We sell teaching kits to schools and makers' clubs from a catalogue.
We need a four-wheel robot car with a Wi-Fi camera, which pupils build themselves and drive from a phone.

1. Volume is 5,000 kits a year. Factory cost is to stay under €30 without cells, with tooling spread over three years.
2. The built car must fit a storage tray 220 mm long, 170 mm wide and 190 mm high, antenna on. Mass is at most 650 g with cells.
3. It should reach 0.5 m/s on a level floor with charged cells, turn on the spot, and clear a 15 mm obstacle between its wheels.
4. Supply is 7.4 V nominal from the protected, button-top 18650 cells that customers already charge (18.6 mm across, 65 to 70 mm long). One charge must last two hours at an average of 8 W. A cell put in backwards must not connect. One switch turns everything off.
5. It must survive 100 N from a hand leaning on the chassis up to 30 mm ahead of its middle, 30 N on the battery cover, and 20 N pushing the camera backwards.
6. Our lesson software runs on the ESP32-CAM module: 40 x 27 mm, two rows of eight pins at 2.54 mm, rows 22.86 mm apart. The car's own wheels must stay out of the picture. We stock the antenna: 110 mm long, RP-SMA, 1/4-36 thread.
7. Drive units must interchange with the hobby gear motors that schools hold: body about 70 x 22.5 x 18.8 mm, two M3 holes 17.6 mm apart and 20.8 mm behind the axle, 5.5 mm shaft with flats 3.7 mm apart. Pupils must be able to open them and study the gears.
8. Pupils assemble with hand tools and do no soldering. Plugs should go in one way only.
9. Use is indoors, on dry floors.

# The design

## What the wheels have to do

I take 500 g for the car and 2 × 44 g for the cells: 588 g, or 1.44 N a wheel on average. Rolling straight takes little. Turning on the spot is the hard case, because all four tyres scrub sideways.

With a 132 mm wheelbase, a 124 mm track and a friction of 0.8, each wheel must push 0.8 × 1.44 × 66/√(62² + 66²) = 0.84 N. At a radius of 32.5 mm that is 0.027 N m.

The leaning hand sets the strength. At 30 mm ahead of the middle, the front axle takes 100 × 96/132 = 73 N. With the car's own weight that is about 38 N a wheel.

## Fitting four drives and an antenna into the tray

| Choice | Option | At the brief's limits | Verdict |
|---|---|---|---|
| Driven wheels | Two driven, two free, all fixed straight | The driven pair must balance the free pair's sideways drag, which uses up its grip | Cannot turn on the spot |
| | Four driven, skid steered | 0.84 N a wheel | Chosen |
| Motor direction | Tails outward | Wheelbase at most 112 mm; tails stand 21 mm beyond the tyres and take the knocks | Rejected |
| | Tails toward the middle | 24 mm left between tails for leads | Chosen |
| Batteries | Under the deck | 75.4 mm between the brackets for a 75.7 mm bay; 32.6 mm between the bolt ends for two 18.6 mm cells | Does not fit |
| | Across the rear, above the deck | Cells change without turning the car over | Chosen |
| Antenna | On top of the camera bracket | 110 + 110 = 220 mm high | Over 190 mm |
| | On the deck | 167 mm high | Chosen |
| Chassis | Moulded tray | A large mould for one piece a kit | Works against the cost aim |
| | Flat plate, laser cut | No mould | Chosen |

The deck is 85 × 160 × 3 mm and passes between the tyres. Its top is 53.5 mm above the floor.

## Speed, torque and the bridge

Small 130-frame motors run at 10,000 rpm on 6 V. The bridge loses about 2 V when driving, so they see 5.4 V. Through 48:1 that gives 188 rpm and 0.64 m/s on 65 mm tyres. A 120:1 train would give 0.26 m/s, which is too slow.

At stall each wheel has 0.08 N m against the 0.027 N m that a turn needs. The continuous rating is 0.02 N m, so long spins on the spot overload the motors. Against a wall the tyres slip at 0.8 × 1.44 × 0.0325 = 0.037 N m, before the motors stall.

One L298N feeds the two motors of each side in parallel. Two stalled motors take 2 A, which is its limit per channel. A more efficient bridge would roughly double the stall torque. The last gear's tooth now sees 0.08/0.009 = 8.9 N, or 8.9/(2.5 × 0.5 × 0.3) = 24 MPa. Twice that would use up most of the 65 MPa that acetal stands, so I accept the loss.

## A gearbox that pupils can open

The gears are 9:24 at a right angle, then 12:36, 16:32 and 12:36, all module 0.5. Beyond the motor pinion they turn on two lines 12 mm apart: the output shaft and a 2 mm needle roller. That keeps the train inside the 18.8 mm body. Two screws close the halves.

The 5.5 mm shaft is fixed by the brief, and it is the tightest piece. Its shoulder lies 14.5 mm from the tyre's middle: 38 × 14.5 = 551 N mm. The flatted, cored section has a modulus of 10.4 mm³, so the stress is 53 MPa against about 65 for acetal.

## Hanging the axles

A steel U joins the left and right gearboxes of each axle. At its outer screw holes the moment is at most 38 × 42 = 1,600 N mm. The net section is 12 × 2 mm (8 mm³), so bending gives 200 MPa against 355. The axle stands 20.8 mm off the screw line, which adds some twist. The legs end 18 mm above the floor.

## Materials and processes

Gearbox pieces and wheels come in fours, 20,000 of each a year, so moulds pay. All four gearboxes are identical, and both brackets are too.

| Pieces | Material | Process | What it asks of the shape |
|---|---|---|---|
| Deck, camera bracket | Acrylic, 3 mm | Laser; the bracket is then bent hot | Flat outlines, 3 mm inside bend |
| Motor brackets (2) | Steel S355, 2 mm | Stamped, bent, drilled, tapped | Holes clear of the bends |
| Gear cases, covers, rims (4 each) | ABS | Injection moulded | Draft, even walls |
| Battery box, lid | ABS | Injection moulded | Slides for windows and toes |
| Motor pinions, second gears (4 each) | PA6 | Injection moulded | Room for a gate |
| Crowns, third gears, output shafts (4 each) | Acetal | Injection moulded | Gate vestige clear of running faces |
| Motor straps (4) | TPU | Injection moulded | Windows for the hooks |
| Tyres (4) | Natural rubber | Moulded and cured | Must strip off a core |
| Cell contacts (2), bridge contact | Brass C260, nickel plated | Stamped | 0.3 mm strip |
| Cell springs (2) | Spring steel | Coiled | – |
| Driver and carrier boards | FR4 | Etched, placed | – |
| Heat sinks (1 large, 2 small) | Aluminium 6063-T6 | Extruded, sawn | Constant section |

Motors, camera module, antenna, cells, switch, needle rollers, standoffs and screws are bought. The machine screws carry a locking patch, since liquid lockers craze the plastics.

## Cells that cannot connect backwards

Each plus contact has a raised pip 1.0 mm off the wall. Lips on both sides stand 1.5 mm off it. A cell's button reaches between the lips; the flat end of a reversed cell rests on them, 0.5 mm short of the pip. The springs are 13 mm long when free and go solid at 3.6 mm. A 70 mm cell leaves 4.4 mm and a 65 mm one 9.4 mm, so both are pressed.

## Leads

Eight motor leads rise through a 14 mm hole under the driver, which stands on 15 mm standoffs to give them room. They end in screw terminals, as does the battery pair. A 5 V pair and a four-wire signal ribbon run forward to keyed sockets behind the camera. The antenna's thin lead passes round the bracket and under the deck.

## Building and servicing

We supply the boards and battery box soldered, and the motors with leads and pinions on. Pupils then:

1. close the gearboxes, fit the motors and hook on the straps;
2. bolt two gearboxes to each bracket;
3. fit standoffs and antenna jack to the deck, then both axles;
4. stretch the tyres on the rims and press on the wheels;
5. mount camera, driver and battery box, connect the leads, screw on the antenna and put in the cells.

To open a gearbox later, they take off the wheel, two bolts, the strap and two screws.

## Check against the brief

| Target | Verdict |
|---|---|
| €30 | Not costed. The laser-cut deck, identical gearboxes and brackets, and one two-channel bridge serve it |
| Tray 220 × 170 × 190 mm | Met: 197 × 150 × 167 mm |
| 650 g | Met: 588 g |
| 0.5 m/s | Met by the sum: 0.64 m/s unloaded; to be confirmed on the floor |
| Turn on the spot | Met on torque; motor heating in long spins to be tested |
| 15 mm clearance | Met: 18 mm |
| Two hours at 8 W | Missed once the cells age, otherwise to be tested. 2 × 3.7 × 2.2/8 = 2.03 h on new cells leaves nothing for ageing, and the 5 V regulator may sag as the cells empty. The driver needs a low-drop regulator; and do customers' cells hold 3.0 Ah, which would give 2 × 3.7 × 3.0/8 = 2.8 h new and 0.8 × 2.8 = 2.2 h once they have aged to 80%? |
| Cells 65 to 70 mm; reversed cell | Met, with little to spare: a 70 mm cell stops 0.8 mm before the spring goes solid, and a reversed one stays 0.3 mm off the pip even with the contact's 0.2 mm of play taken up |
| One switch | Met: it breaks the battery's plus lead |
| 100 N | To be tested. Shaft and bracket hold in bending by the sums; the bracket's twist, the gear cases, the rims and the deck (estimated at 34 MPa) are open |
| 30 N on the cover | Over the cells the lid comes to rest on them after 0.3 mm; the switch end is to be tested |
| 20 N on the camera | Met in the bracket: 20 × 24.7/60 = 8 MPa, or 16 if one post took it all; the posts, the deck round them and the module's own lens mount are to be tested |
| Wheels out of the picture | Met: under 5 mm of tyre lies ahead of the lens, 40 mm below it |
| Module, antenna, drive interfaces | Met |
| Gearbox opens | Met; the screws cut their own thread in ABS, so repeated opening is to be tested |
| Hand tools, no soldering | Met with the pre-soldered units |
| One-way plugs | Missed twice. The signal plug fits the driver both ways, which makes the car misdrive; the camera module fits its sockets turned half round, which can damage it. The driver needs a keyed signal socket like the carrier's, and the carrier a stop that blocks a turned module, which may make it longer |
| Indoors, dry | Met; nothing is sealed |

Three weak spots remain. The bridge's heat sink is bare and warms by 2/(11 × 0.003) = 61 K in steady driving, enough to burn fingers. It needs a vented guard, which is one more piece to pay for, and the bridge's temperature under it must be tested. The model below has neither this guard nor the other changes I ask for here and in the table; all of them must be in it before release.

Battery leads can be swapped at the screw terminal, so that terminal must give way to two unlike keyed sockets, for the battery and the 5 V pair. There is also no fuse, so a short relies on the cells' own protection; the plus lead needs one close to the cells, rated above the 4 A that four stalled motors take.

design.py (build123d, millimetres) builds the pieces and their assembly, and ends with product, the parts list, where each made piece names the folder of its shop programs. Its other words: bodies: what moves as one, the first standing still; joins: how the copies of a body hold; joints: a tree, each at 0 in the pose drawn; couples: gears, screws, belts and cables; rolls: how it runs on the floor; springs: their two ends; cables: drawn only; order: each copy with the way it comes from, and how far; show: about six seconds of the product at work; along: threaded on before the wire is fixed; limbs: a latch, tab or flap that bends as part of its piece; yearly: how many are made in a year; spec: the ratings, loads, sizes and flows of such a product; drives: what moves each axis. Part 1 of 3:

FILE: design.py
"""Four-wheel skid-steer camera car. z is up, +x is the car's left, and the camera looks along -y."""
import math

from build123d import *


UP = (Align.CENTER, Align.CENTER, Align.MIN)
DOWN = (Align.CENTER, Align.CENTER, Align.MAX)
DRAFT = 1  # moulded walls
RIB_DRAFT = 0.6  # ribs, bores and the battery box
SHUT_OFF = 3  # where a mould's core shuts on its cavity
INSIDE_R = 0.6  # inside corners of gearbox and battery box, half a wall
M3_CLEAR, M2_CLEAR = 3.4, 2.2
PITCH = 2.54  # pin headers

# ---- Wheels; z runs outward from the rim's inner lip
WHEELBASE, TRACK = 132, 124
TYRE_D, TYRE_W, TYRE_WALL = 65, 26, 1.8
AXLE_Z = TYRE_D / 2
TREAD_ROWS, TREAD_DEPTH, TREAD_GROOVE = 25, 0.6, 1.8
TREAD_LANES = (0.6, 5.9, 7.3, 11.8)  # edges of the middle and the shoulder blocks, from the tyre's middle
TREAD_SLANT = 3
CROWN, SIDEWALL_R = [(0.4, 5), (1.3, 9), (2.3, 11.5)], 28.8  # fall of the tread, and where
RIM_D, RIM_W, RIM_BORE = 51, 25, 46.8
RIM_BAND_D, BEAD_W = 52.4, 2.6  # band that keeps the beads apart
BEAD_GRIP = 1.5  # the tyre is stretched on, and its beads are drawn at their free size
SPOKES, SPOKE_TIP, SPOKE_TAPER = 5, 5, 17  # width at the rim; each side's angle
SPOKE_BACK, SPOKE_FACE, SPOKE_WALL, SPOKE_BLEND = 17.5, 23, 1.3, 0.5
WINDOW_R, CAP_D, CAP_H = 22, 12, 0.9
HUB_D, HUB_OUT, SOCKET_DEPTH, SOCKET_GRIP = 8.8, 2, 8.2, 2.9
SOCKET_PLAY, CRUSH, CRUSH_R = 0.06, 0.2, 0.3  # the shaft's flats crush four ribs in the socket, at a push of about 60 N

# ---- Gearbox; z is the axle, from the wheel's side inward, and the motor lies at -x
CASE_W, CASE_T, CASE_NOSE, CASE_BACK, CASE_R = 22.5, 18.8, 11.3, -26.3, 5
CASE_WALL, CASE_FLOOR, MOTOR_WALL, BOSS_BLEND = 1.2, 1.3, 2.2, 0.8
SPLIT = CASE_T / 2
CASE_X = 27.5  # inner face, from the car's middle
NECK_END, NECK_R, NECK_FLAT = -37.3, 11.2, 8.7
HOOK_X, HOOK_L, HOOK_W, HOOK_H = -29.8, 4.4, 4, 1.5
MOUNT_X, MOUNT_SPAN, MOUNT_HOLE = -20.8, 17.6, 3.2  # TT gear motor pattern
MOUNT_HOLES = [(MOUNT_X, s * MOUNT_SPAN / 2) for s in (1, -1)]
CASE_SCREWS = [(-23.3, s * 5.7) for s in (1, -1)]
CASE_SCREW_D, CASE_SCREW_L, CASE_SCREW_SEAT = 1.7, 12, 2.2
PEGS, PEG_D, PEG_H = [(8.2, s * 8.2) for s in (1, -1)], 1.5, 2.5
LUG_L, LUG_W, LUG_T, LUG_HOLE = 5, 5, 2.4, 2.8
SHAFT_D, SHAFT_FLATS, SHAFT_OUT, FLAT_L, SHAFT_CORE = 5.5, 3.7, 9.1, 7.9, 1.9  # TT gear motor shaft
FLAT_BLEND = 0.6  # where a flat runs out into the shoulder
RUN, LEAD_IN = 0.2, 0.3  # play of moulded bearings, and the chamfer at their mouths

# ---- Gear train, 24/9 x 36/12 x 32/16 x 36/12 = 48; each gear is (teeth, shift, addendum, dedendum)
MODULE, PRESSURE, BACKLASH, ROOT_R = 0.5, math.radians(20), 0.1, 0.15
MOTOR_PINION, CROWN_TEETH = (9, 0.3, 0.85, 1.15), 24
SMALL_PINION, LARGE_WHEEL = (12, 0.3, 0.95, 1.35), (36, -0.3, 1.1, 1.2)  # long teeth stay in mesh when the bearings' play is taken up
SECOND_PINION, THIRD_WHEEL = (16, 0.5, 0.95, 1.45), (32, -0.5, 1.25, 1.2)
PIN_X = -MODULE * (SMALL_PINION[0] + LARGE_WHEEL[0]) / 2
PIN_D, PIN_L, PIN_Z = 2, 17.8, 0.4  # DIN 5402 needle roller, trapped between the halves
PIN_PLAY, PIN_RUN, PIN_LEAD_IN = 0.06, 0.14, 0.2  # play in its seats and in the gears, and the chamfer at the cover's seat
CROWN_Z = (5.2, 6.4, 7.4, 10.3)  # back, tooth root, tooth tip, pinion's end
CROWN_R = (6, 7.3)
SECOND_Z = (8, 9.8, 14.3)  # wheel's faces, pinion's end
THIRD_Z = (11, 12.6, 14, 16.9)  # hub's end, wheel's faces, pinion's end
THIRD_HUB_D, CROWN_COLLAR_D = 6.8, 3.8  # the hub bears on the crown's collar only, so its gate's vestige runs free outside it
OUTPUT_Z = (14.4, 16.9)
END_PLAY = 0.1  # at each thrust face
CROWN_SEAT = CROWN_Z[0] - END_PLAY / 2  # the mesh presses the crown onto this face
PINION_L, PINION_PRESS = 5, 0.06  # on the motor's knurled shaft end

# ---- 130 frame motor; z is its shaft, 0 at the front face
MOTOR_D, MOTOR_FLATS, CAN_L, MOTOR_L, CAN_WALL = 20.1, 15.1, 20, 25, 0.6
MOTOR_SHAFT, MOTOR_SHAFT_L, MOTOR_BOSS, MOTOR_BOSS_H = 2, 9, 6.1, 1.6
TAIL_D, TAIL_H, TAIL_FLAT = 10, 2.3, 0.9
STAKE_W, STAKE_DEPTH = 2.3, 1  # the can's tabs, and the cap's grooves for them
TAG_X, TAG_Z, TAG_OUT = 5.9, -22, 10.2
STRAP_W, STRAP_T, STRAP_RING = 8.6, 1, 16
STRAP_STRETCH = 0.4  # the windows are drawn so far into the hooks

# ---- Deck and what stands on it
DECK_T, DECK_W, DECK_FRONT, DECK_REAR, DECK_TOP = 3, 85, -74, 86, 53.5
DECK_FRONT_R, DECK_REAR_R = 33, 16
DECK_Z = DECK_TOP - DECK_T
WIRE_HOLE, WIRE_HOLE_D = (0, 14.5), 14  # under the driver
SIDE_HOLES, SIDE_HOLE_D = [(s * 30.5, WIRE_HOLE[1]) for s in (1, -1)], 10
SPARE_HOLES = [(20, -51), (-29, -51), (24, -13), (-24, -13)]
EDGE_HOLES, EDGE_HOLE_D = [(-38, -14.5 - 6.5 * k) for k in range(4)], 2.5
POST_L, SHORT_POST_L, POST_AF = 15, 12, 4.7
POST_TOP, SHORT_POST_TOP = DECK_TOP + POST_L, DECK_TOP + SHORT_POST_L
ANGLE_T, ANGLE_W, ANGLE_R, ANGLE_FOOT, ANGLE_CORNER = 2, 12, 3, 18, 1.5
WEB_W, WEB_FLARE, FLARE_R = 15, (11, 14), 1  # a web under the deck joins the left leg to the right one, and is wider as far as the upper bolts
ANGLE_TAPS = (-20, -11.5, 11.5, 20)
ANGLE_BOLTS, ANGLE_BOLT_D = [DECK_Z - AXLE_Z + y for _, y in MOUNT_HOLES], 3.1  # a close fit, so that the bolts locate the gearbox
ANGLE_Y = WHEELBASE / 2 + MOUNT_X
ANGLE_SCREWS = [(x, end * ANGLE_Y) for end in (-1, 1) for x in ANGLE_TAPS]
LOW_HEAD_D, LOW_HEAD_H, SHORT_SCREW, LONG_SCREW = 5.4, 1.2, 6, 30

# ---- Antenna, RP-SMA thread 1/4-36
ANTENNA_AT, HEIGHT, ANTENNA_L = (34.5, -10), 167, 110
SMA_D, SMA_PITCH, SMA_HOLE, SMA_AF, SMA_L = 6.35, 0.706, 6.5, 8, 11
SMA_WASHER_T, SMA_NUT_T = 0.6, 2

# ---- Camera bracket, carrier and camera module; boards have x across, y up and z forward
STAND_W, STAND_FRONT, STAND_H, STAND_FOOT, STAND_CORNER = 47, -69, 44.5, 17, 2
STAND_R = 3  # least radius of a hot bend
STAND_POSTS = [(s * 12.5, -60) for s in (1, -1)]
CARRIER_X, CARRIER_Z, BOARD_T, SPACER_L = 0.5, 90.2, 1.6, 3
CARRIER_L, CARRIER_H, CARRIER_NARROW, CARRIER_STEP, CARRIER_R = 41, 36, 28.5, 6, 2.5
CARRIER_HOLES = [(x, s * y) for x, y in ((-18, 13.6), (16.5, 11.4)) for s in (1, -1)]
CARRIER_SCREW_L, SPACER_D, STUD_CLEAR = 12, 5, 2.4  # tapped spacers make the screws the carrier's own studs
CARRIER_NUT_AF, CARRIER_NUT_L, NUT_FLANGE_D, NUT_FLANGE_T = 4, 2.5, 5.5, 0.5  # the flange spreads the load on the acrylic
ROW_X, SOCKET_Y, HEADER_Y = -5.4, 4.5 * PITCH, 15.9
SOCKET_H, HEADER_BAR, HEADER_OUT, PIN_SQUARE, PIN_HOLE = 8.5, 2.54, 6, 0.64, 1
SERIAL_PADS = [(17.8, y + ((count - 1) / 2 - k) * PITCH) for count, y in ((4, 2.8), (2, -5.3)) for k in range(count)]
REAR_OUT, SLOT_W = 9.5, 2.2  # the rear header's long pins pass through a slot in the bracket
XH_PITCH, XH_END, XH_DEPTH, XH_FRONT, XH_H = 2.5, 2.45, 5.75, 2.35, 7  # JST XH socket: beyond the end pins, across, from the pins to the keyed wall, high
XH_WALL, XH_FLOOR, XH_MATED, XH_KEY, XH_PLAY = 0.8, 2.3, 9.8, 1, 0.1  # JST XH
SUPPLY_SOCKET, SIGNAL_SOCKET = (2, -10.5, -5), (4, 0.5, -5)  # ways, x, y; on the carrier's back
WINDOW_PLAY = 0.8  # round the sockets, in the bracket
CAM_L, CAM_H, CAM_T = 40, 27, 1.2
LENS_X, CARD_H, FLEX_X = -10, 1.8, 6.2
CHIP_SINK, CHIP_SINK_H, CHIP_SINK_FINS, CHIP_SINK_FIN, CHIP_SINK_X = 9, 5, 5, 0.9, 14.6
PLUG_L = 14

# ---- Motor driver; z = 0 is the board's underside
DRIVER_Y, DRIVER_SIZE, DRIVER_SPAN = 15, 43, 37
DRIVER_HOLES = [(sx * DRIVER_SPAN / 2, sy * DRIVER_SPAN / 2) for sx in (1, -1) for sy in (1, -1)]
TERMINAL_PITCH, TERMINAL_H, TERMINAL_HOLE, TERMINAL_MOUTH = 5, 10, 1.3, 3.6
POWER_TERMINAL = (-7.2, -17.4, 0)  # x, y, turn
MOTOR_TERMINALS = [(s * 17.4, -7.4, s * 90) for s in (1, -1)]
INPUT_HEADER = (8.1, -18.6)
JUMPERS = [(INPUT_HEADER[0] + s * 2.5 * PITCH, INPUT_HEADER[1] + PITCH / 2, 90) for s in (1, -1)] + [(-7.2, -11.6, 0)]
SINK_Y, SINK_W, SINK_H, SINK_BASE, SINK_FIN, SINK_FINS = 13, 23, 23, 2.6, 1.1, 6
SINK_WINGS, SINK_DEPTH = 6.5, 8.5
SINK_LAND = 4.5  # between the middle fins, for the screw's thread
SINK_LIFT, SINK_COLLAR = 1, 2.4  # the collars of two solder pins hold the sink clear of the tracks
SINK_PINS = [(s * 1.5 * (SINK_W - SINK_FIN) / (SINK_FINS - 1), 1.5) for s in (1, -1)]  # at the roots of two fins
SINK_PIN_D, SINK_PIN_L, SINK_PIN_PRESS, SINK_TAIL_HOLE = 1.5, 3.5, 0.06, 1.3
CHIP_HOLE_Z, CHIP_TAB = 18.2, 1.6  # Multiwatt 15
SINK_HOLE_Z = CHIP_HOLE_Z - SINK_LIFT
CHIP_PINS = [((k - 7) * PITCH / 2, SINK_Y - (4.5 if k % 2 else 9.58)) for k in range(15)]

# ---- Battery box; z = 0 is its underside, and the switch is at +x
BOX_L, BOX_W, BOX_H, BOX_SEAM, BOX_R, BOX_Y = 91, 43, 21.5, 14, 1.8, 68.5
BOX_FLOOR, BOX_WALL, LID_WALL, LID_PLAY, LIP_H, RIB_T = 1.3, 2.2, 1.1, 0.2, 2.5, 1.2
BOX_FEET, FOOT_H = [(sx * 17, sy * 12.5) for sx in (1, -1) for sy in (1, -1)], 3
FOOT_SEAT = -1.6  # the screws' heads lie in the feet, well under the cells
BOX_Z = SHORT_POST_TOP + FOOT_H
CELL_D, CELL_L, CELL_Y = 18.6, 69, 9.7  # protected 18650 with a button top; the bays take 65 to 70
CELL_Z = BOX_FLOOR + CELL_D / 2
SPRING_D, SPRING_WIRE, SPRING_L, SPRING_FREE = 8, 0.6, 5.4, 13
CONTACT_T, CONTACT_W, CONTACT_TOP, CONTACT_R = 0.3, 17.6, 14.7, 1
PIP_D, PIP_H = 3.6, 0.7  # meets a cell's button, or centres a spring
LANCE_Y, LANCE_W, LANCE_L, LANCE_ROOT, LANCE_RISE = 4.6, 1.8, 8, 2.9, 4.5  # one on each side of a pip
EAR_W, EAR_L, EAR_Z, EAR_HOLE, EAR_HOLE_D = 3.5, 4.8, 15.5, 3.4, 1.6  # solder ear, bent back over the partition
PILOT_Z = 12.5  # the bridge's hole for the die's pilot
BAY_L = 2 * CONTACT_T + PIP_H + CELL_L + SPRING_L  # from the end wall to the partition
PARTITION_T, PARTITION_H, DIVIDER_H = 1.8, 15, 7.8
LEDGE_Z, WAY_BACK, WAY_FRONT, WAY_NEAR, WAY_FAR = 11.2, 0.9, 0.5, 3.3, 9  # a contact's way: its top, from the wall's face, from the cell's axis
GUARD_Y, GUARD_OUT = 6, 1.5  # the lips that hold a contact stand 0.5 proud of its pip, so a reversed cell makes no contact
SIGN_X, SIGN_L, SIGN_W, SIGN_DEPTH = 8.5, 5, 1, 0.25  # polarity signs in the floor
SWITCH_Y, SWITCH_Z, SWITCH_TRAVEL = 7.5, 11.5, 4
SWITCH_L, SWITCH_W, SWITCH_H, KNOB_L, KNOB_W = 12.7, 6.9, 6.4, 4, 3
SWITCH_PITCH, SWITCH_PIN_L = 4.7, 3
SWITCH_X = BOX_L / 2 - BOX_FLOOR - 0.1
KNOB_SLOT = (KNOB_L + SWITCH_TRAVEL + 0.6, SWITCH_Z - KNOB_W / 2 - 0.3)  # width, sill
LEAD_HOLE, LEAD_HOLE_D = (-11.2, 3.6), 3.6
WIRE_D, TIE_W, TIE_T, TIE_HEAD = 1.3, 2.5, 1, (4.7, 5, 3.6)  # a tie behind the hole takes a pull on the leads
TOE_Y, TOE_W, TOE_Z, TOE_T, TOE_X, TOE_LEAD_IN = 15.3, 2.6, 16.6, 1.6, 44.2, 0.4
CATCH_PLAY = 0.2  # under the toes and over the tabs
TOE_POCKET = (TOE_W + 0.6, TOE_T + 0.7)
TONGUE_W, TONGUE_ROOT, TONGUE_UNDER, TONGUE_TOP = 5, -32.3, (17.3, 17.7), (19.2, 18.95)  # heights at its root and at its barb
BARB, BARB_HOLD, BARB_RAMP = 1, 55, 40  # height, and the angles of the holding face and of the lead-in
TAB_Y, TAB_W, TAB_T, TAB_L, TAB_LEAD_IN = 16.8, 4, 1.4, 2, 0.8  # the lead-in draws the lid down as the barb rides up


def slope(angle):
    return math.tan(math.radians(angle))


def row(count, pitch=PITCH, x=0, y=0):
    return [(x + (k - (count - 1) / 2) * pitch, y) for k in range(count)]


def turned(points, x, y, angle):
    c, s = math.cos(math.radians(angle)), math.sin(math.radians(angle))
    return [(x + c * u - s * v, y + s * u + c * v) for u, v in points]


def taper_pin(d, height, angle=DRAFT):
    """A round boss or core pin, d across at its foot on z = 0; a negative height hangs down."""
    with BuildPart() as pin:
        with BuildSketch():
            Circle(d / 2)
        extrude(amount=height, taper=angle)
    return pin.part


def lead_in(d, way, size=LEAD_IN):
    """The chamfer at the mouth of a bore d across; the mouth is on z = 0 and faces up (+1) or down (-1)."""
    return taper_pin(d + 2 * size, -way * (size + 0.2), 45)


def level_faces(part, z):
    return part.faces().filter_by(Plane.XY).filter_by_position(Axis.Z, z - 0.01, z + 0.01)


# ---------------------------------------------------------------- chassis

def deck_outline():
    with BuildSketch() as plan:
        with Locations((0, (DECK_FRONT + DECK_REAR) / 2)):
            Rectangle(DECK_W, DECK_REAR - DECK_FRONT)
        fillet(plan.vertices().group_by(Axis.Y)[0], DECK_FRONT_R)
        fillet(plan.vertices().group_by(Axis.Y)[-1], DECK_REAR_R)
        with Locations(*STAND_POSTS, *DRIVER_POSTS, *BOX_POSTS, *ANGLE_SCREWS, *SPARE_HOLES):
            Circle(M3_CLEAR / 2, mode=Mode.SUBTRACT)
        with Locations(*EDGE_HOLES):
            Circle(EDGE_HOLE_D / 2, mode=Mode.SUBTRACT)
        with Locations(*SIDE_HOLES):
            Circle(SIDE_HOLE_D / 2, mode=Mode.SUBTRACT)
        with Locations(WIRE_HOLE):
            Circle(WIRE_HOLE_D / 2, mode=Mode.SUBTRACT)
        with Locations(ANTENNA_AT):
            Circle(SMA_HOLE / 2, mode=Mode.SUBTRACT)
        with Locations((0, BOX_Y)):
            RectangleRounded(36, 3.5, 0.8, mode=Mode.SUBTRACT)  # slot for a strap
    return plan.sketch


DRIVER_POSTS, BOX_POSTS = turned(DRIVER_HOLES, 0, DRIVER_Y, 0), turned(BOX_FEET, 0, BOX_Y, 0)


def make_deck():
    with BuildPart() as deck:
        extrude(deck_outline(), DECK_T)
    return deck.part


def bent_angle(flange, leg, thickness, radius):
    """An L with its outer corner at the origin, the flange along +x and the leg along +y."""
    with BuildSketch() as section:
        Polygon((0, 0), (flange, 0), (flange, thickness), (thickness, thickness), (thickness, leg), (0, leg), align=None)
        fillet(section.vertices().sort_by_distance((thickness, thickness))[0], radius)
        fillet(section.vertices().sort_by_distance((0, 0))[0], radius + thickness)
    return section.sketch


def make_motor_bracket():
    """The web lies on z = 0 against the deck, and a leg runs along +z against each gearbox."""
    leg = DECK_Z - ANGLE_FOOT
    side = [(WEB_W / 2, 0), (WEB_W / 2, WEB_FLARE[0]), (ANGLE_W / 2, WEB_FLARE[1]), (ANGLE_W / 2, leg)]
    with BuildPart() as bracket:
        extrude(Plane.XZ * Pos(-CASE_X, 0) * bent_angle(CASE_X, leg, ANGLE_T, ANGLE_R), WEB_W / 2, both=True)
        with BuildSketch(Plane.YZ) as outline:
            Polygon(*side, *[(-y, z) for y, z in side[::-1]], align=None)
            fillet(outline.vertices().filter_by_position(Axis.Y, *WEB_FLARE), FLARE_R)
            fillet(outline.vertices().group_by(Axis.Y)[-1], ANGLE_CORNER)
        extrude(amount=-CASE_X, mode=Mode.INTERSECT)
        with Locations(Plane.YZ.offset(ANGLE_T - CASE_X)):
            with Locations(*[(0, z) for z in ANGLE_BOLTS]):
                Hole(ANGLE_BOLT_D / 2, ANGLE_T)
        mirror(about=Plane.YZ)
        with Locations(*[(x, 0, ANGLE_T) for x in ANGLE_TAPS]):
            Hole(3 / 2, ANGLE_T)  # M3
    return bracket.part


def stand_openings():
    """What is cut in the camera bracket's upright, whose lower edge is y = 0: stud holes, the header's slot and the sockets' window."""
    (few, left, y), (many, right, _) = SUPPLY_SOCKET, SIGNAL_SOCKET
    left, right = left - xh_length(few) / 2, right + xh_length(many) / 2
    with BuildSketch() as openings:
        with Locations((CARRIER_X, CARRIER_Z - SHORT_POST_TOP)):
            with Locations(*CARRIER_HOLES):
                Circle(STUD_CLEAR / 2)
            with Locations((ROW_X, HEADER_Y)):
                SlotCenterToCenter(7 * PITCH, SLOT_W)
            with Locations(((left + right) / 2, y + XH_DEPTH / 2 - XH_FRONT)):
                RectangleRounded(right - left + 2 * WINDOW_PLAY, XH_DEPTH + 2 * WINDOW_PLAY, 2 * WINDOW_PLAY)
    return openings.sketch


def make_camera_bracket():
    """The foot lies on z = 0 and the front face on y = 0."""
    with BuildPart() as stand:
        extrude(Plane.YZ * bent_angle(STAND_FOOT, STAND_H, DECK_T, STAND_R), STAND_W / 2, both=True)
        fillet(stand.edges().filter_by(Axis.Y).group_by(Axis.Z)[-1] + stand.edges().filter_by(Axis.Z).group_by(Axis.Y)[-1], STAND_CORNER)
        with Locations(*[(x, y - STAND_FRONT, DECK_T) for x, y in STAND_POSTS]):
            Hole(M3_CLEAR / 2, DECK_T)
        extrude(Plane.XZ * stand_openings(), -DECK_T, mode=Mode.SUBTRACT)
    return stand.part


# ---------------------------------------------------------------- wheel

def shaft_section(play=0.0):
    with BuildSketch() as section:
        Circle((SHAFT_D + play) / 2)
        Rectangle(SHAFT_FLATS + play, SHAFT_D + 1, mode=Mode.INTERSECT)
    return section.sketch


def spoke_outline(inset=0.0):
    """One spoke along +x, from the axis to just beyond the windows' outer edge."""
    half = lambda r: SPOKE_TIP / 2 + (WINDOW_R - r) * slope(SPOKE_TAPER) - inset
    with BuildSketch() as spoke:
        Polygon((0, -half(0)), (WINDOW_R + 1, -half(WINDOW_R + 1)), (WINDOW_R + 1, half(WINDOW_R + 1)), (0, half(0)), align=None)
    return spoke.sketch


def rim_windows():
    with BuildSketch() as windows:
        Circle(WINDOW_R)
        with PolarLocations(0, SPOKES):
            add(spoke_outline(), mode=Mode.SUBTRACT)
        fillet([v for v in windows.vertices() if Vector(v).length < WINDOW_R - 1], 3.5)
        fillet([v for v in windows.vertices() if Vector(v).length > WINDOW_R - 1], 1.2)
    return windows.sketch


def make_rim():
    lean = slope(DRAFT)
    r, band, bore = RIM_D / 2, RIM_BAND_D / 2, RIM_BORE / 2
    near, far = BEAD_W, RIM_W - BEAD_W
    with BuildPart() as rim:
        with BuildSketch(Plane.XZ) as section:
            Polygon((0, SPOKE_BACK), (bore - SPOKE_BACK * lean, SPOKE_BACK), (bore, 0), (r, 0), (r + BEAD_W * lean, near),
                    (band - (SPOKE_BACK - near) * lean, near), (band, SPOKE_BACK), (band - (far - SPOKE_BACK) * lean, far), (r + BEAD_W * lean, far), (r, RIM_W),
                    (r - 1.5, RIM_W), (r - 1.6, RIM_W - 1), (WINDOW_R + 0.7, RIM_W - 1), (WINDOW_R + 0.6, SPOKE_FACE),
                    (CAP_D / 2, SPOKE_FACE), (CAP_D / 2 - 0.4, SPOKE_FACE + CAP_H), (0, SPOKE_FACE + CAP_H), align=None)
            fillet(section.vertices().group_by(Axis.Y)[0] + section.vertices().group_by(Axis.Y)[-1], 0.4)
        revolve(axis=Axis.Z)
        extrude(Plane.XY.offset(SPOKE_FACE) * rim_windows(), SPOKE_BACK - SPOKE_FACE, taper=DRAFT, mode=Mode.SUBTRACT)
        face = rim.faces().filter_by(Plane.XY).filter_by_position(Axis.Z, SPOKE_FACE - 0.1, SPOKE_FACE + 0.1)[0]
        fillet([e for w in face.inner_wires() if len(w.edges()) > 1 for e in w.edges()], SPOKE_BLEND)
        with BuildSketch(Plane.XY.offset(SPOKE_BACK)) as pockets:  # the spokes are hollow from behind
            with PolarLocations(0, SPOKES):
                add(spoke_outline(SPOKE_WALL + 0.1))
            Circle(WINDOW_R - 1.5, mode=Mode.INTERSECT)
        extrude(pockets.sketch, SPOKE_FACE - SPOKE_BACK - 1.6, taper=DRAFT, mode=Mode.SUBTRACT)
        hub_l = SPOKE_FACE + HUB_OUT - 1
        with Locations((0, 0, SPOKE_FACE - 1)):
            add(taper_pin(HUB_D + 2 * hub_l * slope(RIB_DRAFT), -hub_l, RIB_DRAFT))
        with Locations((0, 0, -HUB_OUT)):
            add(taper_pin(3.5, hub_l, RIB_DRAFT), mode=Mode.SUBTRACT)  # cores the hub out
        lead = SOCKET_DEPTH - SOCKET_GRIP  # the socket narrows to a straight land with the ribs
        extrude(Plane.XY.offset(-HUB_OUT) * shaft_section(SOCKET_PLAY + 2 * lead * slope(RIB_DRAFT)), lead, taper=RIB_DRAFT, mode=Mode.SUBTRACT)
        with BuildSketch(Plane.XY.offset(lead - HUB_OUT)) as land:
            add(shaft_section(SOCKET_PLAY))
            with GridLocations(SHAFT_FLATS - CRUSH + 2 * CRUSH_R, 2.4, 2, 2):
                Circle(CRUSH_R, mode=Mode.SUBTRACT)
        extrude(land.sketch, SOCKET_GRIP, mode=Mode.SUBTRACT)
        mouth = rim.faces().sort_by(Axis.Z)[0].inner_wires()[0]
        chamfer(mouth.edges(), 0.5)
    return rim.part


def tyre_section(less=0.0):
    """The solid section about the tyre's middle plane, with the tread taken down by less."""
    crown, side, seat = TYRE_D / 2 - less, TYRE_W / 2, (RIM_D - BEAD_GRIP) / 2
    with BuildSketch() as section:
        with BuildLine():
            bead = [(seat, side - 1.4), (RIM_D / 2 + 0.5, side), (SIDEWALL_R, side)]
            Polyline(*[(r, -z) for r, z in bead[::-1]], *bead)
            tread = [(crown - drop, z) for drop, z in CROWN]
            Spline((SIDEWALL_R, -side), *[(r, -z) for r, z in tread[::-1]], (crown, 0), *tread, (SIDEWALL_R, side))
        make_face()
    return section.sketch


def tyre_room():
    """The hollow between the beads."""
    bead, inner = RIM_W / 2 - BEAD_W, TYRE_D / 2 - TREAD_DEPTH - TYRE_WALL
    with BuildSketch() as room:
        with BuildLine():
            Polyline((inner - 2.8, -bead), (RIM_D / 2 - 1, -bead), (RIM_D / 2 - 1, bead), (inner - 2.8, bead))
            Spline((inner - 2.8, -bead), (inner - 1, 2.4 - bead), (inner, 0), (inner - 1, bead - 2.4), (inner - 2.8, bead))
        make_face()
    return room.sketch


def make_tyre():
    step = 360 / TREAD_ROWS
    a, b, c, d = TREAD_LANES
    with BuildSketch() as section:  # four raised lanes on the carcass
        for near, far in ((a, b), (c, d)):
            with Locations(*[(TYRE_D / 2, s * (near + far) / 2) for s in (1, -1)]):
                Rectangle(TYRE_D / 4, far - near)
        add(tyre_section(), mode=Mode.INTERSECT)
        add(tyre_section(TREAD_DEPTH + 0.15))
        add(tyre_room(), mode=Mode.SUBTRACT)
    with BuildPart() as grooves:  # one row: slanted in the middle, square on the shoulders, the two sides half a step apart
        for s, turn in ((1, 12.25 * step), (-1, 12.75 * step)):
            with BuildSketch(Plane.YZ.rotated((0, 0, turn)).offset(RIM_D / 2 + 2)):
                for z0, z1, y0, y1 in ((a - 0.3, b + 0.3, -TREAD_SLANT, 0), (c - 0.3, d + 0.2, 1, 1)):
                    half = TREAD_GROOVE / 2
                    corners = [(y0 - half, s * z0), (y0 + half, s * z0), (y1 + half, s * z1), (y1 - half, s * z1)]
                    Polygon(*corners[::s], align=None)
            extrude(amount=TYRE_D / 4)
        revolve(Plane.XZ * tyre_section(TREAD_DEPTH - 0.1), Axis.Z, mode=Mode.SUBTRACT)
    with BuildPart() as tyre:
        revolve(Plane.XZ * section.sketch, Axis.Z)
        with PolarLocations(0, TREAD_ROWS):
            add(grooves.part, mode=Mode.SUBTRACT)
    return tyre.part


# ---------------------------------------------------------------- gearbox

def flatted(d, flats):
    with BuildSketch() as section:
        Circle(d / 2)
        Rectangle(d + 1, flats, mode=Mode.INTERSECT)
    return section.sketch


def journal(play=0.0):
    """The output shaft from its wheel end's shoulder to its gear, which has the mould's draft; with play, a bore for it."""
    length = OUTPUT_Z[0] + SHAFT_OUT - FLAT_L
    return Pos(0, 0, OUTPUT_Z[0]) * taper_pin(SHAFT_D + play + 2 * length * slope(RIB_DRAFT), -length, RIB_DRAFT)


def case_outline(inset=0.0):
    with BuildSketch() as outline:
        with Locations(((CASE_NOSE + CASE_BACK) / 2, 0)):
            Rectangle(CASE_NOSE - CASE_BACK - 2 * inset, CASE_W - 2 * inset)
        fillet(outline.vertices().group_by(Axis.X)[-1], CASE_R - inset)
    return outline.sketch


def gear_room():
    """The hollow of a case half, between the bosses of screws and pegs."""
    with BuildSketch() as room:
        add(case_outline(CASE_WALL))
        with Locations((CASE_BACK, 0)):
            Rectangle(2 * MOTOR_WALL, CASE_W, mode=Mode.SUBTRACT)
        with Locations(*MOUNT_HOLES):
            Circle(MOUNT_HOLE / 2 + 1.1, mode=Mode.SUBTRACT)
        with Locations(*CASE_SCREWS):
            Circle(2.5, mode=Mode.SUBTRACT)
        with Locations(*[(x - 0.5, 1.5 * y) for x, y in CASE_SCREWS]):
            Rectangle(4, abs(CASE_SCREWS[0][1]), mode=Mode.SUBTRACT)
        with Locations(*PEGS):
            Circle(PEG_D / 2 + 0.95, mode=Mode.SUBTRACT)
        offset(amount=-BOSS_BLEND)
        offset(amount=BOSS_BLEND)  # in and out again blends the bosses into the walls
    with BuildPart() as hollow:
        extrude(Plane.XY.offset(SPLIT) * room.sketch, CASE_FLOOR - SPLIT, taper=RIB_DRAFT)
        fillet(hollow.faces().sort_by(Axis.Z)[0].edges(), INSIDE_R)
    return hollow.part


def motor_cradle():
    """The hollow of the neck, which runs out past its end."""
    with BuildPart() as cradle:
        extrude(Plane((NECK_END - 2, 0, SPLIT), (0, 1, 0), (1, 0, 0)) * flatted(MOTOR_D + 0.1, MOTOR_FLATS + 0.1), CASE_BACK - NECK_END + 3)
        split(bisect_by=Plane((CASE_BACK, 0, SPLIT - MOTOR_FLATS / 2), z_dir=(1, 0, -slope(RIB_DRAFT))), keep=Keep.BOTTOM)
        fillet(cradle.edges() - cradle.faces().sort_by(Axis.X)[0].edges(), INSIDE_R)
    return cradle.part


def case_half():
    """What both halves share. z = 0 is the outer face and z = SPLIT the joint."""
    across = lambda x: Plane((x, 0, SPLIT), (0, 1, 0), (1, 0, 0))
    with BuildPart() as neck:
        extrude(across(NECK_END - 1) * flatted(2 * NECK_R, 2 * NECK_FLAT), CASE_BACK - NECK_END + 1.8)
        split(bisect_by=Plane.XY.offset(SPLIT), keep=Keep.BOTTOM)
        split(bisect_by=Plane((NECK_END, 0, SPLIT), z_dir=(1, 0, slope(RIB_DRAFT))))
    with BuildPart() as half:
        extrude(Plane.XY.offset(SPLIT) * case_outline(), -SPLIT, taper=RIB_DRAFT)
        fillet([e for e in half.edges().group_by(Axis.Z)[0] if e.center().X > CASE_BACK + 1], 0.6)
        add(neck.part)
        add([motor_cradle(), gear_room()], mode=Mode.SUBTRACT)
        with Locations(across(CASE_BACK)):
            Cylinder(MOTOR_BOSS / 2 + 0.05, 2 * MOTOR_WALL + 1, mode=Mode.SUBTRACT)  # centres the motor
        flat = SPLIT - NECK_FLAT
        with BuildSketch(Plane.XZ):  # hook for the strap, with a ramp behind it
            Polygon((HOOK_X - HOOK_L, flat), (HOOK_X - HOOK_L / 3, flat - HOOK_H), (HOOK_X, flat - HOOK_H), (HOOK_X, flat), align=None)
        extrude(amount=HOOK_W / 2, both=True)
        with Locations(*MOUNT_HOLES):
            add(taper_pin(MOUNT_HOLE + 0.1, SPLIT, RIB_DRAFT), mode=Mode.SUBTRACT)
    return half.part


def make_gear_case():
    """The half on the wheel's side, with the long bearing."""
    with BuildPart() as case:
        add(case_half())
        with Locations((0, 0, CASE_FLOOR)):
            add(taper_pin(8.2, SECOND_Z[0] - END_PLAY - CASE_FLOOR))
        with Locations((PIN_X, 0, CASE_FLOOR)):
            add(taper_pin(4.5, CROWN_SEAT - CASE_FLOOR))
        fillet([e for w in level_faces(case, CASE_FLOOR)[0].inner_wires() for e in w.edges()], INSIDE_R)
        with Locations((PIN_X, 0, 0)):
            add(taper_pin(4, -1.3))  # locating boss
        add(taper_pin(8, -0.3))
        with Locations((PIN_X, 0, PIN_Z)):
            Cylinder((PIN_D + PIN_PLAY) / 2, SPLIT, align=UP, mode=Mode.SUBTRACT)  # a straight seat holds the pin upright for the cover
        add(journal(RUN), mode=Mode.SUBTRACT)
        for x, z, d in ((0, SECOND_Z[0] - END_PLAY, SHAFT_D + 2 * RUN), (PIN_X, CROWN_SEAT, PIN_D + RUN)):
            with Locations((x, 0, z)):
                add(lead_in(d, 1), mode=Mode.SUBTRACT)
        with BuildSketch(Plane.XY.offset(SPLIT)) as lug:
            with Locations((CASE_NOSE + LUG_L / 2 - 0.25, 0)):
                Rectangle(LUG_L + 0.5, LUG_W)
            fillet(lug.vertices().group_by(Axis.X)[-1], 0.8)
            with Locations((CASE_NOSE + LUG_L / 2, 0)):
                Circle(LUG_HOLE / 2, mode=Mode.SUBTRACT)
        extrude(amount=-LUG_T)
        with Locations(*CASE_SCREWS):
            add(taper_pin(3.5, CASE_SCREW_SEAT), mode=Mode.SUBTRACT)
            add(taper_pin(CASE_SCREW_D + 0.4, SPLIT, RIB_DRAFT), mode=Mode.SUBTRACT)
        with Locations(*[(x, y, SPLIT) for x, y in PEGS]):
            Cylinder(PEG_D / 2, PEG_H, align=UP)
        chamfer(case.edges().group_by(Axis.Z)[-1], 0.25)
    return case.part


def make_gear_cover():
    boss = CASE_T - OUTPUT_Z[1] - END_PLAY
    with BuildPart() as cover:
        add(case_half())
        with Locations((0, 0, CASE_FLOOR)):
            add(taper_pin(8.2, boss - CASE_FLOOR))
        with Locations((PIN_X, 0, CASE_FLOOR)):
            add(taper_pin(4.5, boss - CASE_FLOOR))
        fillet([e for w in level_faces(cover, CASE_FLOOR)[0].inner_wires() for e in w.edges()], INSIDE_R / 2)
        with Locations((PIN_X, 0, CASE_T - PIN_Z - PIN_L - END_PLAY)):
            Cylinder((PIN_D + PIN_PLAY) / 2, SPLIT, align=UP, mode=Mode.SUBTRACT)
        add(taper_pin(SHAFT_D + RUN + 0.02, SPLIT, -RIB_DRAFT), mode=Mode.SUBTRACT)
        with Locations(*[(x, y, SPLIT) for x, y in CASE_SCREWS]):
            add(taper_pin(0.82 * CASE_SCREW_D, -6.5, RIB_DRAFT), mode=Mode.SUBTRACT)
        with Locations(*[(x, y, SPLIT) for x, y in PEGS]):
            Cylinder(PEG_D / 2 + 0.07, PEG_H + 0.4, align=DOWN, mode=Mode.SUBTRACT)
        with Locations((0, 0, boss)):
            add(lead_in(SHAFT_D + RUN, 1), mode=Mode.SUBTRACT)
        with Locations((PIN_X, 0, boss)):
            add(lead_in(PIN_D + PIN_PLAY, 1, PIN_LEAD_IN), mode=Mode.SUBTRACT)
    return cover.part


def involute(angle):
    return math.tan(angle) - angle


def tooth_angle(teeth, shift, r):
    """Half the angle that an involute tooth spans at radius r."""
    pitch = MODULE * teeth / 2
    thick = MODULE * (math.pi / 2 + 2 * shift * math.tan(PRESSURE)) - BACKLASH / 2
    return thick / (2 * pitch) + involute(PRESSURE) - involute(math.acos(min(pitch * math.cos(PRESSURE) / r, 1)))


def gear_outline(teeth, shift, addendum, dedendum):
    """A spur gear with one tooth on +x."""
    pitch = MODULE * teeth / 2
    root, tip = pitch - MODULE * (dedendum - shift), pitch + MODULE * (addendum + shift)
    start = max(root, pitch * math.cos(PRESSURE))
    radii = [start + (tip - start) * f for f in (0, 0.2, 0.55, 1)]
    at = lambda r, a: (r * math.cos(a), r * math.sin(a))
    flanks = [[at(r, s * tooth_angle(teeth, shift, r)) for r in radii] for s in (-1, 1)]
    with BuildSketch() as tooth:
        with BuildLine():
            for flank in flanks:
                Spline(*flank)
            ThreePointArc(flanks[0][-1], (tip, 0), flanks[1][-1])
            feet = [at(root - 0.3, s * tooth_angle(teeth, shift, start)) for s in (-1, 1)]
            Polyline(flanks[0][0], *feet, flanks[1][0])
        make_face()
    with BuildSketch() as gear:
        Circle(root)
        with PolarLocations(0, teeth):
            add(tooth.sketch)
        fillet([v for v in gear.vertices() if Vector(v).length < root + 0.001], ROOT_R)
    return gear.sketch


def make_motor_pinion():
    with BuildPart() as pinion:
        extrude(gear_outline(*MOTOR_PINION), PINION_L)
        Cylinder((MOTOR_SHAFT - PINION_PRESS) / 2, PINION_L, align=UP, mode=Mode.SUBTRACT)
        chamfer(pinion.faces().sort_by(Axis.Z)[0].inner_wires()[0].edges(), 0.15)
    return pinion.part


def crown_tooth():
    """A face gear's tooth on +x: at each radius, the rack tooth that rolls with the motor pinion there."""
    teeth, shift = MOTOR_PINION[:2]
    base = MODULE * teeth / 2 * math.cos(PRESSURE)
    with BuildPart() as tooth:
        for r in (CROWN_R[0], sum(CROWN_R) / 2, CROWN_R[1]):
            rolling = r * teeth / CROWN_TEETH
            gap = rolling * (math.pi / teeth - tooth_angle(teeth, shift, rolling)) - BACKLASH / 2
            half = lambda z: gap + (SPLIT - z - rolling) * math.tan(math.acos(base / rolling))
            low, high = CROWN_Z[1:3]
            with BuildSketch(Plane.YZ.offset(r)):
                Polygon((-half(low), low), (half(low), low), (half(high), high), (-half(high), high), align=None)
        loft()
    return tooth.part


def make_crown_gear():
    back, root, _, end = CROWN_Z
    with BuildPart() as crown:
        with Locations((0, 0, back)):
            Cylinder(CROWN_R[1] + 0.2, root - back, align=UP)
        with PolarLocations(0, CROWN_TEETH):
            add(crown_tooth())
        extrude(Plane.XY.offset(root) * gear_outline(*SMALL_PINION), end - root)
        with Locations((0, 0, end)):
            add(taper_pin(CROWN_COLLAR_D, THIRD_Z[0] - END_PLAY - end))
        Cylinder((PIN_D + PIN_RUN) / 2, CASE_T, align=UP, mode=Mode.SUBTRACT)
        with Locations((0, 0, back)):
            add(lead_in(PIN_D + PIN_RUN, -1), mode=Mode.SUBTRACT)
    return crown.part


def make_second_gear():
    low, high, end = SECOND_Z
    with BuildPart() as gear:
        extrude(Plane.XY.offset(low) * gear_outline(*LARGE_WHEEL), high - low)
        extrude(Plane.XY.offset(high) * gear_outline(*SECOND_PINION), end - high)
        add(journal(RUN), mode=Mode.SUBTRACT)
        with Locations((0, 0, end)):
            add(lead_in(SHAFT_D + 2.5 * RUN, 1), mode=Mode.SUBTRACT)
    return gear.part


def make_third_gear():
    hub, low, high, end = THIRD_Z
    with BuildPart() as gear:
        extrude(Plane.XY.offset(low) * gear_outline(*THIRD_WHEEL), high - low)
        extrude(Plane.XY.offset(high) * gear_outline(*SMALL_PINION), end - high)
        with Locations((0, 0, low)):
            add(taper_pin(THIRD_HUB_D, hub - low))
        Cylinder((PIN_D + PIN_RUN) / 2, CASE_T, align=UP, mode=Mode.SUBTRACT)
        with Locations((0, 0, hub)):
            add(lead_in(PIN_D + PIN_RUN, -1), mode=Mode.SUBTRACT)
    return gear.part


def make_output_shaft():
    low, high = OUTPUT_Z
    length = CASE_T + 2 * SHAFT_OUT
    with BuildPart() as shaft:
        with Locations((0, 0, -SHAFT_OUT)):
            Cylinder(SHAFT_D / 2, length, align=UP)
        with BuildSketch(Plane.XZ):
            with Locations((0, SPLIT)):
                with GridLocations(SHAFT_FLATS + SHAFT_D, length, 2, 2):
                    RectangleRounded(SHAFT_D, 2 * FLAT_L, FLAT_BLEND)
        extrude(amount=SHAFT_D, both=True, mode=Mode.SUBTRACT)
        chamfer(shaft.edges().group_by(Axis.Z)[0] + shaft.edges().group_by(Axis.Z)[-1], 0.3)
        add(journal())
        spare = CASE_T + SHAFT_OUT - FLAT_L - high
        with Locations((0, 0, high)):
            add(taper_pin(SHAFT_D + 2 * spare * slope(RIB_DRAFT), spare, RIB_DRAFT))
        extrude(Plane.XY.offset(low) * gear_outline(*LARGE_WHEEL), high - low)
        for z, way in ((-SHAFT_OUT, 1), (CASE_T + SHAFT_OUT, -1)):
            with Locations((0, 0, z)):
                add(taper_pin(SHAFT_CORE, way * (length / 2 - 0.8), RIB_DRAFT), mode=Mode.SUBTRACT)
    return shaft.part


def tail_section(play=0.0):
    """The boss on the motor's end cap, with its flat toward the wheel."""
    with BuildSketch() as section:
        Circle(TAIL_D / 2 + play)
        with Locations((0, TAIL_FLAT - TAIL_D / 2 - play)):
            Rectangle(TAIL_D, TAIL_D, align=(Align.CENTER, Align.MAX), mode=Mode.SUBTRACT)
    return section.sketch


STRAP_WINDOW = (HOOK_X - CASE_BACK - STRAP_STRETCH - (HOOK_L + 0.2) / 2, HOOK_L + 0.2, HOOK_W + 0.4)  # place along the motor, length, width
STRAP_TIP = STRAP_WINDOW[0] + STRAP_WINDOW[1] / 2 + 2.6


def make_motor_strap():
    """In the motor's coordinates: a ring on the end cap's boss, and a leg along each flat."""
    at, long, wide = STRAP_WINDOW
    with BuildPart() as strap:
        with BuildSketch(Plane.YZ) as bow:
            for less, mode in ((0, Mode.ADD), (STRAP_T, Mode.SUBTRACT)):
                with Locations((0, less - MOTOR_L - STRAP_T)):
                    RectangleRounded(2 * (NECK_FLAT + STRAP_T - less), 2 * MOTOR_L, 3.8 - less, align=(Align.CENTER, Align.MIN), mode=mode)
            with Locations((0, STRAP_TIP)):
                Rectangle(MOTOR_L, 2 * MOTOR_L, align=(Align.CENTER, Align.MIN), mode=Mode.SUBTRACT)
        extrude(amount=STRAP_RING / 2, both=True)
        with BuildSketch() as face:
            Circle(STRAP_RING / 2)
            Rectangle(STRAP_W, MOTOR_L)
            fillet([v for v in face.vertices() if 1 < abs(v.Y) < STRAP_RING / 2], 2)
            add(tail_section(0.1), mode=Mode.SUBTRACT)
        extrude(amount=-2 * MOTOR_L, mode=Mode.INTERSECT)
        fillet(strap.edges().filter_by(Axis.Y).group_by(Axis.Z)[-1], 1.2)
        with BuildSketch(Plane.XZ):
            with Locations((0, at)):
                RectangleRounded(wide, long, 0.2)
        extrude(amount=MOTOR_D, both=True, mode=Mode.SUBTRACT)
    return strap.part


# ---------------------------------------------------------------- 130 motor, bought whole

def make_motor_can():
    with BuildPart() as can:
        extrude(flatted(MOTOR_D, MOTOR_FLATS), -CAN_L)
        fillet(can.faces().sort_by(Axis.Z)[-1].edges(), 0.9)
        extrude(Plane.XY.offset(-CAN_WALL) * flatted(MOTOR_D - 2 * CAN_WALL, MOTOR_FLATS - 2 * CAN_WALL), -CAN_L, mode=Mode.SUBTRACT)
        with BuildSketch(Plane.XY.offset(-3)):  # two arc magnets
            add(flatted(MOTOR_D - 2 * CAN_WALL, 11))
            Circle(6.7, mode=Mode.SUBTRACT)
        extrude(amount=-12)
        Cylinder(MOTOR_BOSS / 2, MOTOR_BOSS_H, align=UP)
        Cylinder(MOTOR_SHAFT / 2 + 0.02, 2 * MOTOR_BOSS_H, mode=Mode.SUBTRACT)
        with Locations(*[(s * MOTOR_D / 2, y, -CAN_L) for s in (1, -1) for y in (1.6, -1.6)]):
            Box(2, 0.9, 4, mode=Mode.SUBTRACT)  # frees the tabs that hold the cap
        with Locations(*[(s * (MOTOR_D - STAKE_DEPTH - 0.1) / 2, 0, -CAN_L) for s in (1, -1)]):
            Box(STAKE_DEPTH - 0.1, STAKE_W, CAN_WALL, align=DOWN)
    return can.part


def make_motor_cap():
    with BuildPart() as cap:
        extrude(Plane.XY.offset(-CAN_L) * flatted(MOTOR_D - 0.4, MOTOR_FLATS - 0.2), CAN_L - MOTOR_L)
        fillet(cap.faces().sort_by(Axis.Z)[0].edges(), 1.6)
        extrude(Plane.XY.offset(-CAN_L) * flatted(MOTOR_D - 2 * CAN_WALL, MOTOR_FLATS - 2 * CAN_WALL), 2.2)
        extrude(Plane.XY.offset(1.2 - MOTOR_L) * flatted(MOTOR_D - 4, MOTOR_FLATS - 3.4), 7, mode=Mode.SUBTRACT)
        extrude(Plane.XY.offset(-MOTOR_L) * tail_section(), -TAIL_H)
        with Locations(*[(s * MOTOR_D / 2, 0, -CAN_L) for s in (1, -1)]):
            Box(2 * STAKE_DEPTH, STAKE_W + 1, MOTOR_L - CAN_L, align=DOWN, mode=Mode.SUBTRACT)
        with Locations((0, 0, -MOTOR_L)):
            Cylinder(MOTOR_SHAFT / 2 + 0.02, 3 * TAIL_H, mode=Mode.SUBTRACT)
        add([make_plus_brush(), make_minus_brush()], mode=Mode.SUBTRACT)
    return cap.part


def brush(side):
    """A solder tag on the inner flat, with its leaf on the commutator."""
    leaf = [(TAG_X + 0.15, TAG_OUT), (TAG_X - 0.15, TAG_OUT), (TAG_X - 0.15, 4.7), (2, 1), (2, -2), (2.3, -2), (2.3, 0.85), (TAG_X + 0.15, 4.55)]
    with BuildPart() as strip:
        with BuildSketch(Plane.XY.offset(TAG_Z)):
            Polygon(*[(side * x, y) for x, y in leaf][::side], align=None)
        extrude(amount=1, both=True)
    return strip.part


def make_plus_brush():
    return brush(1)


def make_minus_brush():
    return brush(-1)


def make_motor_rotor():
    """Shaft, three-pole armature with its windings, and commutator."""
    with BuildPart() as rotor:
        with Locations((0, 0, MOTOR_SHAFT_L)):
            Cylinder(MOTOR_SHAFT / 2, MOTOR_SHAFT_L + MOTOR_L + TAIL_H + 0.3, align=DOWN)
        chamfer(rotor.edges().filter_by(GeomType.CIRCLE), 0.2)
        with BuildSketch(Plane.XY.offset(-5)):
            Circle(6.3)
            with PolarLocations(5.5, 3, 60):
                Rectangle(4, 1.6, mode=Mode.SUBTRACT)
        extrude(amount=-8)
        with BuildSketch(Plane.XY.offset(-2.8)):
            with PolarLocations(2.9, 3):
                RectangleRounded(4.2, 4.6, 1)
        extrude(amount=-12.4)
        with Locations((0, 0, -CAN_WALL - END_PLAY)):
            Cylinder(2, MOTOR_L - 1.2 - CAN_WALL - 2 * END_PLAY, align=DOWN)
    return rotor.part


# ---------------------------------------------------------------- battery box

def box_outline(inset=0.0):
    with BuildSketch() as outline:
        RectangleRounded(BOX_L - 2 * inset, BOX_W - 2 * inset, max(BOX_R - inset, 0.5))
    return outline.sketch


def box_top():
    """The outer shape above the seam, which the lid and the box's tall end wall share."""
    with BuildPart() as top:
        extrude(Plane.XY.offset(BOX_SEAM) * box_outline(), BOX_H - BOX_SEAM, taper=RIB_DRAFT)
        fillet(top.edges().group_by(Axis.Z)[-1], 0.8)
    return top.part


def rib(x, y, long, wide, foot, top):
    """An upright rib, long by wide at its free end, which is at z = top."""
    grow = 2 * abs(top - foot) * slope(RIB_DRAFT)
    with BuildPart() as block:
        with BuildSketch(Plane.XY.offset(foot)):
            with Locations((x, y)):
                Rectangle(long + grow, wide + grow)
        extrude(amount=top - foot, taper=RIB_DRAFT)
    return block.part


LID_END = BOX_WALL - BOX_L / 2  # where the lid meets the tall end wall
LID_EDGE = Plane((LID_END + LID_PLAY, 0, BOX_SEAM), z_dir=(1, 0, -slope(RIB_DRAFT)))
LID_UNDER = BOX_H - BOX_FLOOR
BARB_X = LID_END - 0.5

LATCH_WINDOW = (TONGUE_W + 0.6, TONGUE_UNDER[1] - 0.1, LID_UNDER)  # width, sill, top
TAB_WINDOW = (TAB_W + 0.6, LID_UNDER - TAB_T - 0.3, LID_UNDER + CATCH_PLAY)
END_WALL, PARTITION = Pos(LID_END, 0, 0), Pos(LID_END + BAY_L, 0, 0) * Rot(0, 0, 180)  # from each, x runs into the bays, and the spring is at +y


def bay_middle(half):
    """Across a contact wall, a field round each cell's axis that reaches so far to each side at the ledge. Its edges lean, because the mould shuts off along them."""
    foot = half - LEDGE_Z * slope(SHUT_OFF)
    with BuildSketch() as fields:
        with Locations(*row(2, 2 * CELL_Y)):
            Polygon((-foot, 0), (foot, 0), (half, LEDGE_Z), (-half, LEDGE_Z), align=None)
    return Plane.YZ * fields.sketch


def contact_ways():
    """Slots for the contacts, with recesses and ledges for their lances. Blades form them through the floor."""
    with BuildPart() as ways:
        for wall, spans in ((END_WALL, [(0, 2 * (CELL_Y + WAY_FAR))]), (PARTITION, [(s * CELL_Y, 2 * WAY_FAR) for s in (1, -1)])):
            with Locations(wall):
                add([rib((WAY_FRONT - WAY_BACK) / 2, y, WAY_FRONT + WAY_BACK, wide, 0, LEDGE_Z) for y, wide in spans])
            extrude(wall * bay_middle(WAY_NEAR), 2 * GUARD_OUT, both=True, mode=Mode.SUBTRACT)
    return ways.part


def contact_lips():
    """The lips in front of one wall's contacts, with lead-ins for the contact behind them and for the cell in front."""
    side, root = BOX_W / 2 - BOX_WALL + 0.3, -0.3
    with BuildPart() as lips:
        add(rib((GUARD_OUT + root) / 2, 0, GUARD_OUT - root, 2 * side, BOX_FLOOR, LEDGE_Z))
        extrude(bay_middle(GUARD_Y), 2 * GUARD_OUT, both=True, mode=Mode.SUBTRACT)
        with BuildSketch(Plane.XZ):
            Polygon((WAY_FRONT, LEDGE_Z), (WAY_FRONT, LEDGE_Z - 2 * LEAD_IN), (WAY_FRONT + LEAD_IN, LEDGE_Z), align=None)
            Polygon((GUARD_OUT - 0.5, LEDGE_Z), (GUARD_OUT + 0.1, LEDGE_Z - 1.5), (GUARD_OUT + 0.1, LEDGE_Z), align=None)
        extrude(amount=CELL_Y + WAY_FAR, both=True, mode=Mode.SUBTRACT)
    return lips.part


def make_battery_box():
    side, behind = BOX_W / 2 - BOX_WALL, LID_END + BAY_L + PARTITION_T
    back, end, flank = SWITCH_X - SWITCH_H - 0.1, SWITCH_X + 0.4, SWITCH_Y - (SWITCH_L + RIB_T) / 2 - 0.1
    bed, stop = SWITCH_Z - SWITCH_W / 2, SWITCH_Z + 1.5
    with BuildPart() as end_wall:
        add(box_top())
        split(bisect_by=Plane((LID_END, 0, BOX_SEAM), z_dir=(1, 0, slope(RIB_DRAFT))), keep=Keep.BOTTOM)
    with BuildPart() as ribs:  # they tie the partition to the end wall and carry the switch; stops between its pins take a push on the knob
        for s in (1, -1):
            add(rib((behind + end) / 2, SWITCH_Y + s * SWITCH_PITCH / 2, end - behind, RIB_T, BOX_FLOOR, stop))
        add(rib(back + SWITCH_H, SWITCH_Y, 2 * SWITCH_H, SWITCH_L, stop, bed), mode=Mode.SUBTRACT)
        add(rib((behind + end) / 2, flank, end - behind, RIB_T, BOX_FLOOR, bed))
    with BuildPart() as box:
        extrude(Plane.XY.offset(BOX_SEAM) * box_outline(), -BOX_SEAM, taper=RIB_DRAFT)
        fillet(box.edges().group_by(Axis.Z)[0], 0.8)
        add(end_wall.part)
        with BuildSketch(Plane.XY.offset(BOX_SEAM)):  # lips that guide the lid
            with Locations(((LID_END + TOE_X - 3.5) / 2, 0)):
                Rectangle(TOE_X - 2.5 - LID_END, BOX_W - 2 * (LID_WALL + LID_PLAY))
        extrude(amount=LIP_H)
        with BuildSketch(Plane.XY.offset(BOX_H)):
            with Locations(((LID_END + SWITCH_X) / 2, 0)):
                Rectangle(SWITCH_X - LID_END + 0.4, 2 * side + 0.2)
        extrude(amount=BOX_FLOOR - BOX_H, taper=RIB_DRAFT, mode=Mode.SUBTRACT)
        with Locations(PARTITION):  # joined to the floor and both sides
            add(rib(-PARTITION_T / 2 - (PARTITION_H - BOX_FLOOR) * slope(RIB_DRAFT), 0, PARTITION_T, 2 * side + 0.6, BOX_FLOOR, PARTITION_H))
        with Locations(END_WALL, PARTITION):
            add(contact_lips())
            with Locations(*[(SIGN_X, s * CELL_Y, BOX_FLOOR) for s in (1, -1)]):
                Box(SIGN_W, SIGN_L, SIGN_DEPTH, align=DOWN, mode=Mode.SUBTRACT)
            with Locations((SIGN_X, -CELL_Y, BOX_FLOOR)):
                Box(SIGN_L, SIGN_W, SIGN_DEPTH, align=DOWN, mode=Mode.SUBTRACT)
        add(rib(LID_END + BAY_L / 2, 0, BAY_L - 2 * GUARD_OUT + 0.6, RIB_T, BOX_FLOOR, DIVIDER_H))  # parts the cells
        add(ribs.part)
        floor = [e for face in level_faces(box, BOX_FLOOR) for e in face.outer_wire().edges()]
        seats = [e for e in floor if any(-0.1 < x < GUARD_OUT for x in (e.center().X - LID_END, LID_END + BAY_L - e.center().X))]  # square for the contacts to stand in
        corners = [v for e in floor for v in e.vertices() if v.X > behind or abs(v.Y) < RIB_T]  # of the switch's room, and at the divider's ends
        uprights = [e for e in box.edges() if e not in floor and any(v in corners for v in e.vertices())]
        fillet([e for e in floor if e not in seats] + uprights, INSIDE_R)
        add(rib(end - 2.8, flank, 5.6, RIB_T, BOX_FLOOR, BOX_SEAM - 0.5))  # side of the switch's pocket
        for s in (1, -1):
            add(rib(SWITCH_X - 1, s * TOE_Y, 3, TOE_W - 0.2, BOX_FLOOR, BOX_SEAM))
            add(rib(TOE_X - 2.7, s * TOE_Y, 2.6, TOE_W, BOX_FLOOR, TOE_Z + TOE_T))  # posts and toes that hold the lid down
            with BuildSketch(Plane.XZ.offset(s * TOE_Y)) as toe:
                with Locations((TOE_X, TOE_Z)):
                    Rectangle(2, TOE_T, align=(Align.MAX, Align.MIN))
                chamfer(toe.vertices().sort_by_distance((TOE_X, TOE_Z))[0], TOE_LEAD_IN)
            extrude(amount=TOE_W / 2 - 0.1, both=True)
        add(contact_ways(), mode=Mode.SUBTRACT)
        with Locations(*BOX_FEET):
            add(taper_pin(9, -FOOT_H))
            with Locations((0, 0, BOX_FLOOR)):
                add(taper_pin(LOW_HEAD_D + 0.8, FOOT_SEAT - BOX_FLOOR), mode=Mode.SUBTRACT)
            Cylinder(M3_CLEAR / 2, 4 * FOOT_H, mode=Mode.SUBTRACT)
        wide, sill = KNOB_SLOT
        with BuildSketch(Plane.YZ.offset(BOX_L / 2)):
            with Locations(LEAD_HOLE):
                Circle(LEAD_HOLE_D / 2)
            with Locations((SWITCH_Y, sill)):
                Rectangle(wide, BOX_SEAM - sill, align=(Align.CENTER, Align.MIN))
        extrude(amount=-BOX_FLOOR - 0.2, mode=Mode.SUBTRACT)
        with BuildSketch(Plane.YZ.offset(BOX_L / 2)):  # shallow field round the knob
            with Locations((SWITCH_Y - 2.5, BOX_SEAM - 1.7)):
                RectangleRounded(14.5, 6, 0.6)
        extrude(amount=-0.35, mode=Mode.SUBTRACT)
        wide, sill, top = LATCH_WINDOW
        step = BARB + 0.1
        with BuildSketch(Plane.XZ):  # stepped window for the lid's tongue
            Polygon((-BOX_L / 2, sill - step), (BARB_X - step / slope(BARB_HOLD), sill - step), (BARB_X, sill), (LID_END, sill), (LID_END, top), (-BOX_L / 2, top), align=None)
        extrude(amount=wide / 2, both=True, mode=Mode.SUBTRACT)
        wide, sill, top = TAB_WINDOW
        with BuildSketch(Plane.YZ.offset(LID_END)):  # windows for the lid's tabs
            with Locations(*[(s * TAB_Y, sill) for s in (1, -1)]):
                Rectangle(wide, top - sill, align=(Align.CENTER, Align.MIN))
        extrude(amount=-BOX_WALL, mode=Mode.SUBTRACT)
    return box.part
